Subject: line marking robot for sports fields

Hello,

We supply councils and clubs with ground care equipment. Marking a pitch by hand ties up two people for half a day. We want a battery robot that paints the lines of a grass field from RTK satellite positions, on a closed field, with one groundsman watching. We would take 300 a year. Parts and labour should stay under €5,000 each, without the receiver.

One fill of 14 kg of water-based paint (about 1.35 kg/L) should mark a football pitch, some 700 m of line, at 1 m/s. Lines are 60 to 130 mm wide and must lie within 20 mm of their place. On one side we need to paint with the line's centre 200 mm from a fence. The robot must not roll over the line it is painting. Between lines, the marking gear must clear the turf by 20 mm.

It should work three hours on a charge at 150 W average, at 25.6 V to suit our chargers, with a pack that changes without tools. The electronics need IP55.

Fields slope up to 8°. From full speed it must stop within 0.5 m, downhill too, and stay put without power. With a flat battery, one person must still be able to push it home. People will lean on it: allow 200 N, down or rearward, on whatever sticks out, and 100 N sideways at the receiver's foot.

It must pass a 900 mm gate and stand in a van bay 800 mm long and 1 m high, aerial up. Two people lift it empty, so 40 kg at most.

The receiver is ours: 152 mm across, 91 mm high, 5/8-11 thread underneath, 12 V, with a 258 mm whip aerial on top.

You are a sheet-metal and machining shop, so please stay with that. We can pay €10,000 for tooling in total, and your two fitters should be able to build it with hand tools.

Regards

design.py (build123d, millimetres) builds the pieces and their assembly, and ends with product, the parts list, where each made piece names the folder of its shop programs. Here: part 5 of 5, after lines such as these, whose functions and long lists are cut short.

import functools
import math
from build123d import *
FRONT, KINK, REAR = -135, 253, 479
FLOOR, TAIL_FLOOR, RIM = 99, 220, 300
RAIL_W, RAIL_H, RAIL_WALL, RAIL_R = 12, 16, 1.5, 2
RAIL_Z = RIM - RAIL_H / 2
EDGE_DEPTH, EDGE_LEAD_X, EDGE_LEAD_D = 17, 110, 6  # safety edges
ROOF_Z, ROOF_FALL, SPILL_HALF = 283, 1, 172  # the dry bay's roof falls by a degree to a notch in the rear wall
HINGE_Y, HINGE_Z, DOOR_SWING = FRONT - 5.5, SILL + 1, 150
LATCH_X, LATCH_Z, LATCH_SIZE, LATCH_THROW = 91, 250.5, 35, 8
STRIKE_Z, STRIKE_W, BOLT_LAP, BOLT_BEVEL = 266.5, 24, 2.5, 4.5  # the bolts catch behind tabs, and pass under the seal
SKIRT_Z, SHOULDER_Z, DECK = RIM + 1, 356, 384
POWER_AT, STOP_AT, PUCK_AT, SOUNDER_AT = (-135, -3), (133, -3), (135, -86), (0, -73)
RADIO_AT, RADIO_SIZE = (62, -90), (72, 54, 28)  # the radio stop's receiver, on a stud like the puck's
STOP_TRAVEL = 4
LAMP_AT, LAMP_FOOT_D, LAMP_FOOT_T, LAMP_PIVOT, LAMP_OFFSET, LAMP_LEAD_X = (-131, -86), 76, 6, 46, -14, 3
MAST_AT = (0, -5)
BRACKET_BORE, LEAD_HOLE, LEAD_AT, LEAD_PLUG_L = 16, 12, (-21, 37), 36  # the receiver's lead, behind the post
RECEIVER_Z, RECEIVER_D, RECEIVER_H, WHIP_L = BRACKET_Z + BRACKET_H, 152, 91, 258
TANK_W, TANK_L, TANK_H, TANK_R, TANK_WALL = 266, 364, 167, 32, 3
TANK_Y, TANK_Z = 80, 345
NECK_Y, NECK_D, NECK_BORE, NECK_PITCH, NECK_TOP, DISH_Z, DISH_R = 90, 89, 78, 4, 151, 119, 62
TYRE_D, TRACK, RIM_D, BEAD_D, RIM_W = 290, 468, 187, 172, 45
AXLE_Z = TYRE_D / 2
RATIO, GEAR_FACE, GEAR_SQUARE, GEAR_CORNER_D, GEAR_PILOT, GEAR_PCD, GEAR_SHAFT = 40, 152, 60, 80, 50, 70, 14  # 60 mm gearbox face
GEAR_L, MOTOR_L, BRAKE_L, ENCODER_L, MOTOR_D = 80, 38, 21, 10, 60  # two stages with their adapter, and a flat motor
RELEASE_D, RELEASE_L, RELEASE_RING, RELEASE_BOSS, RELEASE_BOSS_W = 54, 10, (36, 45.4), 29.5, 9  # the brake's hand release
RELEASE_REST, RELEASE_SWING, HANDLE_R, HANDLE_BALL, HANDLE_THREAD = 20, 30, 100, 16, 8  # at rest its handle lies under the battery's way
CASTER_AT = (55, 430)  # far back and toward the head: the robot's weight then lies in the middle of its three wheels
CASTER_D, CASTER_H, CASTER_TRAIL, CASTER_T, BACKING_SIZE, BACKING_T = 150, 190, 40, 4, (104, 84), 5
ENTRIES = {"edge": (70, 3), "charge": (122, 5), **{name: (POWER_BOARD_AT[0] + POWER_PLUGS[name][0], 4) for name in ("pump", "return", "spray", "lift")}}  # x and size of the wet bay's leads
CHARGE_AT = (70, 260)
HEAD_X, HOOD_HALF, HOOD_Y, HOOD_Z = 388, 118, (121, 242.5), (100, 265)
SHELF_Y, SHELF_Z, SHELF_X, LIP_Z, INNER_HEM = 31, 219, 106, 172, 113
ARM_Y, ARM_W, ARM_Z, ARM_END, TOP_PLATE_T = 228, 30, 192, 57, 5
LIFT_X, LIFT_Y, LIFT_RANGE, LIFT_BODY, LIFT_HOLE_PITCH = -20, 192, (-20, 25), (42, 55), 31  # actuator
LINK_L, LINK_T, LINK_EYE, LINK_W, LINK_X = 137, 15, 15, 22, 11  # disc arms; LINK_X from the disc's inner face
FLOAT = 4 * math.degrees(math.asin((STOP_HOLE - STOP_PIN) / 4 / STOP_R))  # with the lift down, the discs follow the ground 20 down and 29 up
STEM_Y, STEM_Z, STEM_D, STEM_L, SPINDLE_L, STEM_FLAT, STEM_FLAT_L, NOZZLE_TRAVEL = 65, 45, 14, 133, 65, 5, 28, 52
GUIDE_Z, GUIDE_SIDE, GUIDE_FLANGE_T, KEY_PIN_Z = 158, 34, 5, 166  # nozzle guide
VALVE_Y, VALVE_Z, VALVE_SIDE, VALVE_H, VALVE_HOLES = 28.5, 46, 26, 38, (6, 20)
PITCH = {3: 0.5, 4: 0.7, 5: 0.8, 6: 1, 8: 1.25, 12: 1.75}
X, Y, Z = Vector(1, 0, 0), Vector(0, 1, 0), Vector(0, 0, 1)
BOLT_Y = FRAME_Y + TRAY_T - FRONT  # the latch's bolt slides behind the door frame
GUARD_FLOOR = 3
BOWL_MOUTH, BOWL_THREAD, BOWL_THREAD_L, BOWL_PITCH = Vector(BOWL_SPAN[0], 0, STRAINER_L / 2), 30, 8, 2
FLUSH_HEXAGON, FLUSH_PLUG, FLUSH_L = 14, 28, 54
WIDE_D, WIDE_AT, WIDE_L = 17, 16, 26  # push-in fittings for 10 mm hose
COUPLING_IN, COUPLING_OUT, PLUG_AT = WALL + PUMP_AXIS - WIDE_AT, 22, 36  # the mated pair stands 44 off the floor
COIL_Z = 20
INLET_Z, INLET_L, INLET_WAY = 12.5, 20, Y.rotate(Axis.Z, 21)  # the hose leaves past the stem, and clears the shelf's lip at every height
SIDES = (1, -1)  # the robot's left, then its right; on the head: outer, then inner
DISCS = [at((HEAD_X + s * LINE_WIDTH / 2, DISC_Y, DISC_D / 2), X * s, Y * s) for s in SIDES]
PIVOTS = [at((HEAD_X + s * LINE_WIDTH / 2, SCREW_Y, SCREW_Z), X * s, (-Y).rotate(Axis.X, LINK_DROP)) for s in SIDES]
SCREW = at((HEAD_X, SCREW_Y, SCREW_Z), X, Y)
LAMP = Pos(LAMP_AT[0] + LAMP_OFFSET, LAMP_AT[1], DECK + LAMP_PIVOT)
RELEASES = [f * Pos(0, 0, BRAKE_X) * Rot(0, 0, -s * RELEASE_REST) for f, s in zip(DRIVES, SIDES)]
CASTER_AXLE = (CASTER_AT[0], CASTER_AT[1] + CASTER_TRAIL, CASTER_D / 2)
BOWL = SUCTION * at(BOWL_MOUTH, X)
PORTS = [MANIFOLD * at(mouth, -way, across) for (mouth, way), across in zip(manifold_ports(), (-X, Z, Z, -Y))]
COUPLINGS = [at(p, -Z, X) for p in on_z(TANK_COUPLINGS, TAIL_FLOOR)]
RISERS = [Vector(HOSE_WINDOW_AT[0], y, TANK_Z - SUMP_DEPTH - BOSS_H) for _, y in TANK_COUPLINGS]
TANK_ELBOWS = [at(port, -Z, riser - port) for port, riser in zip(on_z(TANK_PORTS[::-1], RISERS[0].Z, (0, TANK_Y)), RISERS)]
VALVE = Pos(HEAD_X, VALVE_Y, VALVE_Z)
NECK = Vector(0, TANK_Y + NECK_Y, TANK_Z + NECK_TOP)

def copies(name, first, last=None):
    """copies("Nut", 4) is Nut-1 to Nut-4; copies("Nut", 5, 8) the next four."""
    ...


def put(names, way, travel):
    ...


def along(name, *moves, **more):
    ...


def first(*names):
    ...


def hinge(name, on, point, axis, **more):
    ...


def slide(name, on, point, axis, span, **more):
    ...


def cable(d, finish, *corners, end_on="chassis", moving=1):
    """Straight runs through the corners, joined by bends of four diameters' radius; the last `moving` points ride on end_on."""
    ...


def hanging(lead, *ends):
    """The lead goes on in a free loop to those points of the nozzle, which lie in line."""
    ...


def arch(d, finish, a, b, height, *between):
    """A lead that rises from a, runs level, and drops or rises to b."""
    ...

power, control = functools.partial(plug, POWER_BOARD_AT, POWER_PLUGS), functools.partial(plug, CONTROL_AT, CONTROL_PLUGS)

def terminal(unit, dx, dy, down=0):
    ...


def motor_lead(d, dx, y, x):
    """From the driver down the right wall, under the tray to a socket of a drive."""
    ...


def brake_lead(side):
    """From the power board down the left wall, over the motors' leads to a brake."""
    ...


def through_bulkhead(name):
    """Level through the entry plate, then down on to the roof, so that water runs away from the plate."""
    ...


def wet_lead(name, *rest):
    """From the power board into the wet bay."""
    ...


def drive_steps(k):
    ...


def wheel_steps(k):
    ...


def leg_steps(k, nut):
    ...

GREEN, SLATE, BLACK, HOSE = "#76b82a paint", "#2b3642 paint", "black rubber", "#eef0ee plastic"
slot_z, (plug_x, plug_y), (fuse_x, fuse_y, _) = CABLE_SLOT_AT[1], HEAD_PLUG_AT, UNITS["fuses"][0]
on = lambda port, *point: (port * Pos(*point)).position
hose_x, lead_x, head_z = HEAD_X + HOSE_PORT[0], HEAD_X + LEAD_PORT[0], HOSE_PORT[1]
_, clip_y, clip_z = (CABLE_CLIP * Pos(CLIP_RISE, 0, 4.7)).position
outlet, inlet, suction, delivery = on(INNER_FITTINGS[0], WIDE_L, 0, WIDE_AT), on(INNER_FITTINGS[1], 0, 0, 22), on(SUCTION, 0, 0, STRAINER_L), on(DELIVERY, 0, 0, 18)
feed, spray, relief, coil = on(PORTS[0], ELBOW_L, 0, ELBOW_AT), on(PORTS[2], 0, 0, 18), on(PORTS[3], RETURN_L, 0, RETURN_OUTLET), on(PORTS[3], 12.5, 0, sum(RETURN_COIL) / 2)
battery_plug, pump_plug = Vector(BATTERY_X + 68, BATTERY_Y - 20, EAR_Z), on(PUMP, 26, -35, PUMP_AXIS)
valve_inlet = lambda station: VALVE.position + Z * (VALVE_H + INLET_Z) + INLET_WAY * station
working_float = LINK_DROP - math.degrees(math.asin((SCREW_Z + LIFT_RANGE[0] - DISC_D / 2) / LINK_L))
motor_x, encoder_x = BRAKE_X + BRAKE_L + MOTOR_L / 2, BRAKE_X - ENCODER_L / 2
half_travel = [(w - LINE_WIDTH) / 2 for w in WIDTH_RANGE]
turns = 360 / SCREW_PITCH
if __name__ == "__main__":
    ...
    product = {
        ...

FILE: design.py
        "joints": [
            *[hinge(f"{side} wheel", "chassis", (s * TRACK / 2, 0, AXLE_Z), X) for side, s in zip(("left", "right"), SIDES)],
            *[hinge(f"{side} rotor", "chassis", (s * (GEAR_FACE - GEAR_L - MOTOR_L / 2), 0, AXLE_Z), X) for side, s in zip(("left", "right"), SIDES)],
            *[hinge(f"{side} release", "chassis", on(RELEASES[k - 1], 0, 0, RELEASE_L / 2), -X, range=[0, RELEASE_SWING], holds_by=[f"Brake-{k}", f"Release ring-{k}"]) for k, side in ((1, "left"), (2, "right"))],
            hinge("caster swivel", "chassis", (*CASTER_AT, CASTER_H - 18), Z), hinge("caster wheel", "caster swivel", CASTER_AXLE, X),
            slide("lift", "chassis", (HEAD_X + LIFT_X, ARM_Y, ARM_Z + 30), Z, LIFT_RANGE),
            hinge("width knob", "lift", SCREW.position, -X, range=[t * turns for t in half_travel]),
            *[j for k, (side, s) in enumerate(zip(("outer", "inner"), SIDES)) for j in (
                slide(f"{side} carrier", "lift", PIVOTS[k].position, X * s, half_travel),
                hinge(f"{side} arm", f"{side} carrier", PIVOTS[k].position + X * s * (LINK_X + LINK_T / 2), -X, range=[0, FLOAT], after={"lift": LIFT_RANGE[0]}),
                hinge(f"{side} disc", f"{side} arm", DISCS[k].position + X * s * (LINK_X + LINK_T / 2), X))],
            hinge("height knob", "chassis", (HEAD_X, STEM_Y, SHELF_Z), -Z, range=[0, NOZZLE_TRAVEL / PITCH[8] * 360]),
            slide("nozzle", "chassis", (HEAD_X, STEM_Y, KEY_PIN_Z), Z, (0, NOZZLE_TRAVEL)),
            hinge("lamp", "chassis", LAMP.position, X, range=[0, 90], holds_by=["Lamp foot-1", "Lamp pole-1"]),
            hinge("door", "chassis", (0, HINGE_Y, HINGE_Z), X, range=[0, DOOR_SWING], after={"left latch": -LATCH_THROW, "right latch": -LATCH_THROW}, holds_by=["Latch bolt-1", "Door frame-1"]),
            *[slide(f"{side} latch", "door", (s * LATCH_X, FRONT + BOLT_Y + 2.5, LATCH_Z), Z, (-LATCH_THROW, 0), holds_by=[f"Latch-{k}", f"Latch bolt-{k}"]) for k, side, s in zip((1, 2), ("left", "right"), SIDES)],
            {**hinge("cap", "chassis", NECK, Z, range=[0, 1440]), "type": "screw", "pitch": NECK_PITCH, "comes_out": True},
            {**hinge("strainer bowl", "chassis", BOWL.position, -Z, range=[0, 1800]), "type": "screw", "pitch": BOWL_PITCH, "comes_out": True},
            *[slide(f"{hose} plug", "chassis", on(COUPLINGS[k - 1], 0, 0, COUPLING_OUT / 2), -Z, (0, COUPLING_OUT), comes_out=True, holds_by=[f"Tank coupling-{k}", f"Coupling plug-{k}"])
              for k, hose in ((1, "suction"), (2, "return"))],
            slide("stop button", "chassis", (*STOP_AT, DECK + 15), Z, (-STOP_TRAVEL, 0), holds_by=["Stop switch-1", "Stop button-1"]),
            hinge("flush lever", "chassis", on(PORTS[1], 0, 0, FLUSH_PLUG), X, holds_by=["Flush valve-1", "Flush lever-1"]),
        ],
        "stops": [
            *[{"joint": f"{side} arm", "at": end, "between": [f"Disc arm-{k}", f"Stop pin-{k}"]} for k, side in ((1, "outer"), (2, "inner")) for end in (0, FLOAT)],
            *[{"joint": f"{side} carrier", "at": end, "between": [nut, stop]} for k, side, nut in ((1, "outer", "Width nut-1"), (2, "inner", "Left hand nut-1"))
              for end, stop in zip(half_travel, ("Width screw-1", f"Screw bush-{k}"))],
            *[{"joint": "nozzle", "at": end, "between": ["Nozzle stem-1", "Key screw-1"]} for end in (0, NOZZLE_TRAVEL)],
            *[{"joint": f"{side} release", "at": end, "between": [f"Release ring-{k}", f"Brake-{k}"]} for k, side in ((1, "left"), (2, "right")) for end in (0, RELEASE_SWING)],
            *[{"joint": "lamp", "at": end, "between": ["Lamp pole-1", "Lamp foot-1"]} for end in (0, 90)],
            {"joint": "door", "at": DOOR_SWING, "between": ["Door leaf-1", "Frame leaf-1"]},
            *[{"joint": f"{side} latch", "at": end, "between": [f"Latch bolt-{k}", f"Latch-{k}"]} for k, side in ((1, "left"), (2, "right")) for end in (-LATCH_THROW, 0)],
            *[{"joint": "stop button", "at": end, "between": ["Stop button-1", "Stop switch-1"]} for end in (-STOP_TRAVEL, 0)],
        ],
        "couples": [
            *[{"follows": f"{side} rotor", "drive": f"{side} wheel", "ratio": RATIO, "between": [f"Motor rotor-{k}", f"Gearbox shaft-{k}"], "unit": True} for k, side in ((1, "left"), (2, "right"))],
            {"follows": "outer carrier", "drive": "width knob", "ratio": 1 / turns, "between": ["Width nut-1", "Width screw-1"]},
            {"follows": "inner carrier", "drive": "width knob", "ratio": 1 / turns, "between": ["Left hand nut-1", "Width screw-1"], "left": True},
            {"follows": "nozzle", "drive": "height knob", "ratio": PITCH[8] / 360, "between": ["Nozzle stem-1", "Height knob-1"]},
        ],
        # 0.48 N m x 40 x 0.9 = 17 N m at each wheel; 75 rpm is 1.14 m/s, governed to 1 m/s. The driver limits braking and reversing to 10 N m a wheel,
        # and the spring brakes give the same: 0.25 N m x 40, or 11 with the gears' friction. The empty robot's caster lifts at 12.3, and at 11.9 going down 15 degrees, so no stop pitches it.
        # The brakes give 138 to 153 N at the tyres: they hold the full robot's 126 N on 15 degrees, and stop it from 1 m/s in 0.2 m on the level. Going down more than 5 degrees, the controller keeps to 0.8 m/s, and beyond 8 degrees to 0.5.
        # Full, the robot tips at 20 degrees, with the caster at its worst. It climbs 15 degrees with a friction of 0.53; on turf of 0.5 it holds any heading up to 10 degrees, and marks on no steeper ground.
        # The lift has the actuator's own ratings; its H bridge limits it to about 60 N, which after the carriage's weight leaves under 40 N on a finger between disc and buffer.
        "drives": [*[{"joint": f"{side} wheel", "by": [f"Gearbox-{k}", f"Gearbox shaft-{k}"], "rated": 17, "peak": 34, "speed": 450, "brake": True} for k, side in ((1, "left"), (2, "right"))],
                   {"joint": "lift", "by": ["Lift actuator-1", "Actuator rod-1"], "rated": 200, "peak": 250, "speed": 15, "brake": True}],
        "tools": [{"on": "Tank-1", "at": [0, TANK_Y + TANK_L / 2, TANK_Z + 55], "payload_kg": 14}, {"on": "Nozzle-1", "at": [HEAD_X, VALVE_Y, VALVE_Z - 18], "payload_kg": 0}],
        "rolls": {"along": [0, -1, 0], "wheels": [["left wheel", "Tyre-1"], ["right wheel", "Tyre-2"], ["caster wheel", "Caster wheel-1"], ["outer disc", "Disc-1"], ["inner disc", "Disc-2"]]},
        "carries": [{"on": ["Tank-1"], "newtons": 140}],
        # Rails. 25.6 V from the battery to the fuse block, on 2 x 4 mm2. From there: 30 A through the contactor to the motor driver, 2 x 7.5 A rated and 2 x 15 A for seconds;
        #   to the power board, 5 A; from the charge socket, 10 A. The power board makes 12 V, 2 A for computer and receiver, and 5 V, 1 A for the control board, which makes 3.3 V.
        # Motor driver: each motor's phases on a 7 mm lead, its encoder and Hall sensors on a 4 mm lead; CAN from the control board.
        # Power board: pump 1.9 A, return valve, spray valve, lamp, sounder, contactor coil and both brakes on low-side switches; the lift on an H bridge, ended by its own limit switches. Each plug is keyed to its own socket.
        #   A buffer gives the gates of all coils and of the pump 5 V. The board precharges the driver through the coil's lead before the contactor closes, and measures the pump's current, which shows an empty tank.
        #   Each brake's lead also holds the switch of its hand release, which keeps the contactor open: with both handles lifted, behind the door, the robot is pushed without power.
        # The power switch feeds the converters and the safety relay. Both contacts of the stop switch, in series with the radio stop's two, and both safety edges end at that relay, which needs no firmware:
        #   two outputs open the driver's safe torque off; the third cuts the rail of brakes, contactor coil, pump, valves and lift. So the drives drop out, the brakes fall in and the paint shuts.
        #   It stays off until the operator resets it, and then only if the contactor's mirror contact has closed. With one edge pressed, the operator may ask it for 2 s, in which the robot creeps off that edge.
        #   The edges give only 9: they end a push, but not the first knock, and do not cover tyres or head. The robot works on a closed field, in sight of its operator.
        # Control board: receiver and computer on RS-232
        "cables": [
            cable(7, "red rubber", battery_plug, (battery_plug.X, fuse_y + 12, 212), terminal("fuses", -14, 12, 12)),
            cable(7, "red rubber", terminal("fuses", -7, 28, 6), (fuse_x - 7, -8, 218), (168, -8, 218), (168, -40, 348), terminal("contactor", 8, -12, -28), terminal("contactor", 8, -12)),
            arch(7, "red rubber", terminal("contactor", -2, 16), terminal("driver", 30, -22), 362),

            cable(5, "red rubber", terminal("fuses", 7, 28, 6), (fuse_x + 7, -30, 218), (159, -30, 218), (159, -8, 326), (*power("supply")[:2], 326), power("supply")),
            cable(5, "red rubber", terminal("fuses", 0, 28, 20), (fuse_x, 20, 210), (162, 20, 212), (162, 25, slot_z), (ENTRIES["charge"][0], 25, slot_z), *through_bulkhead("charge"),
                  (ENTRIES["charge"][0], 135, ROOF_Z + 5), (100, 262, ROOF_Z + 4), (CHARGE_AT[0], 400, 280), (CHARGE_AT[0], 430, CHARGE_AT[1]), (CHARGE_AT[0], REAR - 14, CHARGE_AT[1])),
            motor_lead(7, -44, -58, -motor_x), motor_lead(4, -32, -67, -encoder_x), motor_lead(4, -22, -74, encoder_x), motor_lead(7, -10, -84, motor_x), brake_lead(1), brake_lead(-1),
            arch(4, "grey rubber", control("can"), terminal("driver", 44, -14), 322), arch(4, "grey rubber", control("link"), power("link"), 312),
            arch(4, "grey rubber", control("computer"), terminal("computer", 24, -25), 318), arch(4, BLACK, power("computer"), terminal("computer", 24, 25), 328),
            arch(4, BLACK, power("coil"), terminal("contactor", -12, 8), 338),
            cable(5, "yellow rubber", (*STOP_AT, DECK + GUARD_FLOOR - 46), (*STOP_AT, 317), (100, 8, 317), (82, -6, 317), terminal("relay", 11, 32, 9)),
            arch(4, "yellow rubber", terminal("relay", 3, -1), (*RADIO_AT, DECK - 14), 348),
            arch(5, "yellow rubber", power("relay"), terminal("relay", 1, 10), 346), arch(4, "yellow rubber", terminal("relay", -12, 2), terminal("driver", 46, 4), 344),
            arch(3, "yellow rubber", terminal("relay", 10, -22), terminal("contactor", -10, -18), 340), arch(4, "grey rubber", control("relay"), terminal("relay", -12, -24), 343),
            arch(4, BLACK, power("switch"), (*POWER_AT, DECK - 34), 334, (40, 40), (-110, 40)), arch(3, BLACK, power("sounder"), (*SOUNDER_AT, DECK - 32), 320),
            arch(5, BLACK, power("lamp"), (LAMP_AT[0] + LAMP_LEAD_X, LAMP_AT[1], DECK + 20), 350, (-60, 52)), arch(3, BLACK, (*PUCK_AT, DECK - 14), terminal("computer", -10, -25), 342, (80, -105), (-60, -105)),
            arch(5, BLACK, (MAST_AT[0] + LEAD_AT[0], MAST_AT[1] + LEAD_AT[1], RECEIVER_Z - LEAD_PLUG_L), control("receiver"), 342),
            cable(3, BLACK, (EDGE_LEAD_X, FRONT - RAIL_W, RAIL_Z), (EDGE_LEAD_X, -116, RAIL_Z), terminal("relay", 0, -57, 20), terminal("relay", 0, -32, 20)),
            cable(3, BLACK, terminal("relay", -8, 26), terminal("relay", -8, 26, -14), (ENTRIES["edge"][0], 20, 325), (ENTRIES["edge"][0], 45, slot_z), *through_bulkhead("edge"),
                  (ENTRIES["edge"][0], 260, ROOF_Z + 4), (55, 330, RAIL_Z), (55, 410, RAIL_Z), (EDGE_LEAD_X, 425, RAIL_Z), (EDGE_LEAD_X, REAR + RAIL_W, RAIL_Z)),
            wet_lead("pump", (45, 262, ROOF_Z + 4), pump_plug + X * 24, pump_plug), wet_lead("return", (60, 262, ROOF_Z + 4), (66, 330, 277), (90, coil.Y, 272), (coil.X, coil.Y, 272), coil),
            *[wet_lead(name, (ENTRIES[name][0], 135, ROOF_Z + 11), (plug_x + dx, 240, ROOF_Z + 12), (plug_x + dx, plug_y, ROOF_Z + 6), (plug_x + dx, plug_y, TAIL_FLOOR + 14)) for name, dx in (("spray", -3), ("lift", 3))],
            cable(4, BLACK, (plug_x + 3, plug_y, TAIL_FLOOR - 20), (plug_x + 3, plug_y, 177), (215, 275, 205), (275, clip_y, clip_z + 1.5), (HEAD_X + LIFT_X, clip_y, clip_z + 1.5), (HEAD_X + LIFT_X, clip_y, 295),
                  (HEAD_X + LIFT_X, LIFT_Y + LIFT_BODY[0] / 2, 295)),
            cable(3, BLACK, (plug_x - 3, plug_y, TAIL_FLOOR - 20), (plug_x - 3, plug_y, 170), (215, 279, 198), (275, clip_y, clip_z - 2), (380, clip_y, clip_z - 2), (420, 264, head_z), (lead_x, 264, head_z),
                  (lead_x, 160, head_z), (lead_x - 15, 125, 209), (HEAD_X + 10, 92, 208), (HEAD_X + 6, 87, 160), (HEAD_X - 3, 78, 135), (HEAD_X - 3, 78, 95), (HEAD_X - 15, 82, VALVE_Z + COIL_Z),
                  (HEAD_X - 15, VALVE_Y - 17, VALVE_Z + COIL_Z), end_on="nozzle", moving=3),
            # The tank's two hoses are unplugged under the tail while it still stands in its cradle, and come out with it
            *[cable(10, HOSE, on(elbow, WIDE_L, 0, WIDE_AT), riser - Z * WIDE_AT, (riser.X, riser.Y, TAIL_FLOOR - PLUG_AT), on(coupling, WIDE_L, 0, PLUG_AT), end_on=f"{hose} plug")
              for hose, elbow, riser, coupling in zip(("suction", "return"), TANK_ELBOWS, RISERS, COUPLINGS)],
            cable(10, HOSE, outlet, (outlet.X, suction.Y, suction.Z), suction),
            cable(8, HOSE, delivery, (feed.X, delivery.Y, delivery.Z), feed),
            cable(10, HOSE, relief, (relief.X, relief.Y, 315), (-135, relief.Y, 315), (inlet.X, inlet.Y, 315), inlet),
            hanging(cable(8, HOSE, spray, (spray.X, spray.Y, 168), (hose_x, 285, head_z), (hose_x, 165, head_z), (hose_x - 10, 112, 198),
                          (HEAD_X + 50, 110, 198)), valve_inlet(2 * INLET_L), valve_inlet(INLET_L)),
        ],
        "order": [
            first("Tub"), put(copies("Housing nut", 4), -X, 10), put(copies("Housing nut", 5, 8), X, 10), put(copies("Hinge nut", 4), Y, 10),
            {"group": "tray", "steps": [first("Battery tray"), put(copies("Unit nut", 9, 10) + copies("Plate nut", 4), -Z, 10)]},
            {"group": "bulkhead", "steps": [first("Bulkhead"), put("Battery shelf", Y, 10), put("@tray", -Y, 10), put(copies("Battery nut", 2), Y, 10)]},
            {"group": "socket plate", "steps": [first("Socket plate"), put(copies("Socket nut", 4), -X, 10)]},
            {"group": "tail", "steps": [first("Tail"), put("Caster plate", Z, 90), put(copies("Pump stud", 4), -Z, 25)]},
            {"group": "rear bulkhead", "steps": [first("Rear bulkhead"), put(copies("Cover nut", 3, 4), -Z, 10)]},
            put("Door packer", Y, 20), put("Door frame", Y, 20), put("@bulkhead", Z, 210), put("@socket plate", Z, 200), put("Roof", Z, 105), put("Rim ledge", Z, 20),
            put("@tail", Y, 20), put("@rear bulkhead", Z, 90),
            put("Drive plate-1", X, 20), put("Drive plate-2", -X, 20), put("Side rail-1", X, 20), put("Side rail-2", -X, 20), put("Front rail", -Y, 20), put(copies("Tail rail", 2), Z, 25), put("Rear rail", Y, 20),
            put(copies("Skid", 2), -Z, 20), put(copies("Push socket", 2), -Z, 20),
            along("Battery nut-3", -Z * 10, X * 80, Z * 130), *[along(f"Battery pin-{k}", -Y * 15, Z * 170) for k in (1, 2)],
            put("Slot grommet", Y, 12), put(copies("Drain valve", 2), -Z, 10), put("Tank pad", Y, 10), put("Door seal", -Y, 30), put("Front safety edge", -Y, 20), put("Rear safety edge", Y, 20),
            *drive_steps(1), *drive_steps(2),
            {"group": "caster", "steps": [first("Caster top", "Caster fork", "Caster wheel"), put(copies("Caster bolt", 4), -Z, 56), put(copies("Caster spacer", 4), Z, 55)]}, put("@caster", -Z, 30), put(["Caster nut-1", "Caster nut-3"], Z, 170),
            *[along(f"Caster nut-{k}", Z * 30, -Y * 60, Z * 140) for k in (2, 4)],
            put("Charge socket", Y, 20), along("Charge socket nut", -Y * 60, Z * 140), put("Head plug", -Z, 20), put("Gland nut", Z, 85),
            *[put([f"Tank coupling-{k}", f"Coupling plug-{k}"], -Z, 30) for k in (1, 2)], put(copies("Coupling nut", 2), Z, 85), put(["Tank elbow-3", "Return fitting"], Z, 65),
            {"group": "pump", "steps": [first("Pump"), put(["Strainer", "Strainer bowl"], -X, 15), put("Push fitting-1", X, 15)]}, put("@pump", Z, 170), put(copies("Pump nut", 4), Z, 12),
            put("Head socket", X, 20), put(copies("Socket screw", 4), X, 55),
            {"group": "manifold", "steps": [first("Manifold"), put("Return valve", Y, 15), put("Manifold elbow", Z, 15)]}, put("@manifold", Z, 170), put(copies("Manifold screw", 3), -Z, 15),
            put("Push fitting-2", -Z, 15), put(["Flush valve", "Flush lever"], -Z, 15), *wheel_steps(1), *wheel_steps(2),
            {"group": "cradle", "steps": [first("Cradle"), put(copies("Bulkhead nut", 2), Y, 8), put(copies("Bulkhead nut", 3, 4), -Y, 8)]}, put("@cradle", Z, 70),
            put(copies("Bulkhead screw", 2), -Y, 15), put(copies("Bulkhead screw", 3, 4), Y, 15),
            put("Fuse block", Z, 110), put(copies("Unit screw", 9, 10), Z, 110),
            {"group": "electrics", "steps": [first("Board plate"), put(copies("Unit nut", 8), -Z, 8), put(copies("Standoff", 8), -Z, 14), put(["Motor driver", "Computer", "Safety relay", "Contactor"], Z, 15),
                                             put(copies("Unit screw", 8), Z, 60), put(["Control board", "Power board"], Z, 45), put(copies("Board screw", 8), Z, 40)]},
            put("@electrics", Z, 120), put(copies("Plate screw", 4), Z, 15),
            {"group": "stiffener", "steps": [first("Mast stiffener"), put(copies("Mast nut", 4) + copies("Cover nut", 2), -Z, 8), put(copies("Bulkhead nut", 5, 6), -Y, 8)]}, put("@stiffener", Z, 45),
            put(copies("Bulkhead screw", 5, 6), Y, 15), put("Bulkhead seal", Z, 90),
            {"group": "cover", "steps": [first("Cover"), put("Cover flange", -Z, 15), put(copies("Rim bush", 2), -Z, 15), put("Cover seal", -Z, 15),
                                         put(copies("Lamp nut", 3), -Z, 8), put("Deck gland", Z, 10), put(["Lamp foot", "Lamp pole", "Lamp lens", "Lamp cap"], Z, 10), put(copies("Lamp screw", 3), Z, 12),
                                         put(["Power switch", "Power button"], Z, 40), put("Stop guard", Z, 10), put(["Stop switch", "Stop button"], Z, 95), put(["Puck antenna", "Radio stop", "Sounder"], Z, 40),
                                         put(["Power switch nut", "Stop switch nut", *copies("Puck nut", 2), "Sounder nut", "Deck gland nut"], -Z, 90)]},
            put("@cover", Z, 100), *[along(f"Hand screw-{k}", -Z * 42, -Y * 70) for k in (1, 2)], put(copies("Cover screw", 4), Z, 12),
            {"group": "battery", "steps": [first("Battery tongue"), put("Knob retainer", Z, 5), put("Battery", Y, 10), put(copies("Battery screw", 2), -Y, 15)]},
            put("@battery", -Y, 420), along("Battery knob", Z * 20, -Y * 70),
            {"group": "door", "steps": [first("Door"), put(copies("Hinge nut", 5, 8) + copies("Latch nut", 8), Y, 8), put("Door pull", -Y, 10), put(copies("Pull screw", 2), Y, 12),
                                        *[put([f"Frame leaf-{k}", f"Door leaf-{k}"], -Y, 10) for k in (1, 2)], put(copies("Hinge screw", 5, 8), -Y, 15), put(copies("Latch gasket", 2), -Y, 5),
                                        *[along([f"Latch-{k}", f"Latch bolt-{k}"], (-Y - Z) * 25, turn={"at": [0, FRONT, LATCH_Z + LATCH_SIZE / 2], "axis": list(X), "angle": -45}) for k in (1, 2)], put(copies("Latch screw", 8), -Y, 12)]},
            along("@door", -Z * 9, -Y * 50, turn={"at": [0, FRONT + BOLT_Y, STRIKE_Z], "axis": list(X), "angle": -10}), put(copies("Hinge screw", 4), -Y, 15),
            {"group": "tank", "steps": [first("Tank"), put("Filler neck", Z, 45), put(copies("Tank fitting", 2), -Z, 10), put(copies("Tank elbow", 2), -Z, 15), put("Tank cap", Z, 45)]}, put("@tank", Z, 100),
            put("Mast socket", Z, 10), put(copies("Mast screw", 4), Z, 20), put("Mast post", Z, 45), put("Wing screw", -Y, 15),
            {"group": "bracket", "steps": [first("Receiver bracket"), put("Bracket lip", -Y, 10), put(copies("Lip screw", 2), -Y, 15)]}, put("@bracket", Z, 40),
            put(["Receiver body", "Receiver bumper", "Receiver dome", "Receiver keypad"], Z, 20), put("Receiver plug", -Z, 35), put("Whip antenna", Z, 10),
            *leg_steps(1, "Width nut"), *leg_steps(2, "Left hand nut"),
            *[{"group": f"cheek {k}", "steps": [first(f"Cheek-{k}"), put(f"Screw bush-{k}", X * -s, 12), put(f"Cheek dowel-{k}", Z, 10)]} for k, s in zip((1, 2), SIDES)],
            {"group": "carriage", "steps": [first("Width screw"), put("@leg 1", X, 95), put("@leg 2", -X, 75), put("Guide rod", X, 250), put("@cheek 1", X, 35), put("@cheek 2", -X, 15),
                                            put("Tie screw-1", X, 20), put("Tie screw-2", -X, 20),
                                            put("Bridge", Z, 10), put(copies("Cheek screw", 4), Z, 20), put(copies("Lift rod", 2), Z, 10), put(copies("Rod screw", 2), -Z, 20)]},
            {"group": "actuator", "steps": [first("Top plate"), put(["Lift actuator", "Actuator rod"], Z, 105), put(copies("Actuator screw", 4), -Z, 15)]},
            {"group": "hood", "steps": [first("Hood"), put("Apron", -Y, 10), put("Shelf", -Y, 20), put("Top box", Z, 10), put("Lip buffer", -Z, 90),
                                        put("Nozzle guide", -Z, 120), put(copies("Hood screw", 7, 10), Z, 10), put("Height knob", Z, 20),
                                        put("Knob screw", Y, 15), put("Nozzle stem", -Z, 150), put("Key screw", Y, 15), put("Valve holder", -Y, 10), put(["Spray valve", "Valve coil"], -Y, 10),
                                        put(copies("Valve screw", 2), Y, 40), put("Hose fitting", Z, 14), put("Nozzle", -Z, 14)]},
            {"group": "back", "steps": [first("Back plate"), put(["Hose grommet", "Lead grommet"], Y, 10)]},
            {"group": "head", "steps": [first("Head arm"), put(copies("Lift bush", 2), -Z, 20), put(copies("Lift bush", 3, 4) + copies("Top plate dowel", 2), Z, 25), put("@actuator", Z, 105), put(copies("Top plate screw", 2), Z, 20),
                                        put("@carriage", -Z, 125), put("Rod screw-3", -Z, 40), put("@hood", Z, 225), put(copies("Hood screw", 6), Z, 10), put("@back", Y, 25), put("Cable clip", Y, 10), put(copies("Back plate screw", 2), Y, 12),
                                        put("Width knob", X, 20), put("Set screw", Y, 28), put("Head foot", Y, 10), put(copies("Foot screw", 2), Y, 16)]},
            put("@head", Z, 80), put("T screw", Z, 95),
        ],
        "show": [
            {"move": {"lift": 25, "height knob": 4320}, "seconds": 1},
            {"move": {"roll": 450}, "seconds": 1.5},
            {"move": {"width knob": -12 * turns}, "seconds": 1},
            {"move": {"lift": LIFT_RANGE[0], "outer arm": working_float, "inner arm": working_float}, "seconds": 1},
            {"light": True, "seconds": 0.3},
            {"move": {"roll": 1350}, "seconds": 2, "steady": True},
        ],
        # Its flanges and screws are bedded on liquid gasket. What passes the tank runs off the roof into the tail; the tail and the head drain.
        "spec": {"grams": 32600, "volts": 25.6, "watts": 150, "ip": 55, "run_hours": 3,
                 "loads": [*[{"joint": f"{side} wheel", "newton_metres": 34} for side in ("left", "right")], {"in": "Manifold-1", "bar": 5},
                           {"on": "Hood-1", "newtons": 200, "way": [0, 0, -1], "at": [HEAD_X + 60, 190, HOOD_Z[1]]},
                           {"on": "Head arm-1", "newtons": 200, "way": [0, 1, 0], "at": [HEAD_X + 40, ARM_Y - ARM_W / 2, ARM_Z + 30]},
                           {"on": "Mast post-1", "newtons": 100, "way": [0, 1, 0], "at": [*MAST_AT, RECEIVER_Z]}],
                 "flows": [{"of": "water", "bar": 3, "in": list(feed - Y * 2), "out": list(spray + Z * 2), "bore": 5},
                           {"of": "water", "bar": 3, "in": list(feed - Y * 2), "out": list(on(PORTS[1], 0, 0, FLUSH_L - 2)), "open": {"flush lever": 90}, "shut": {"flush lever": 0}, "bore": 4},
                           {"of": "water", "bar": 3, "in": list(valve_inlet(INLET_L - 2)), "out": list(on(VALVE, 0, 0, -16)), "bore": 1}]},
    }
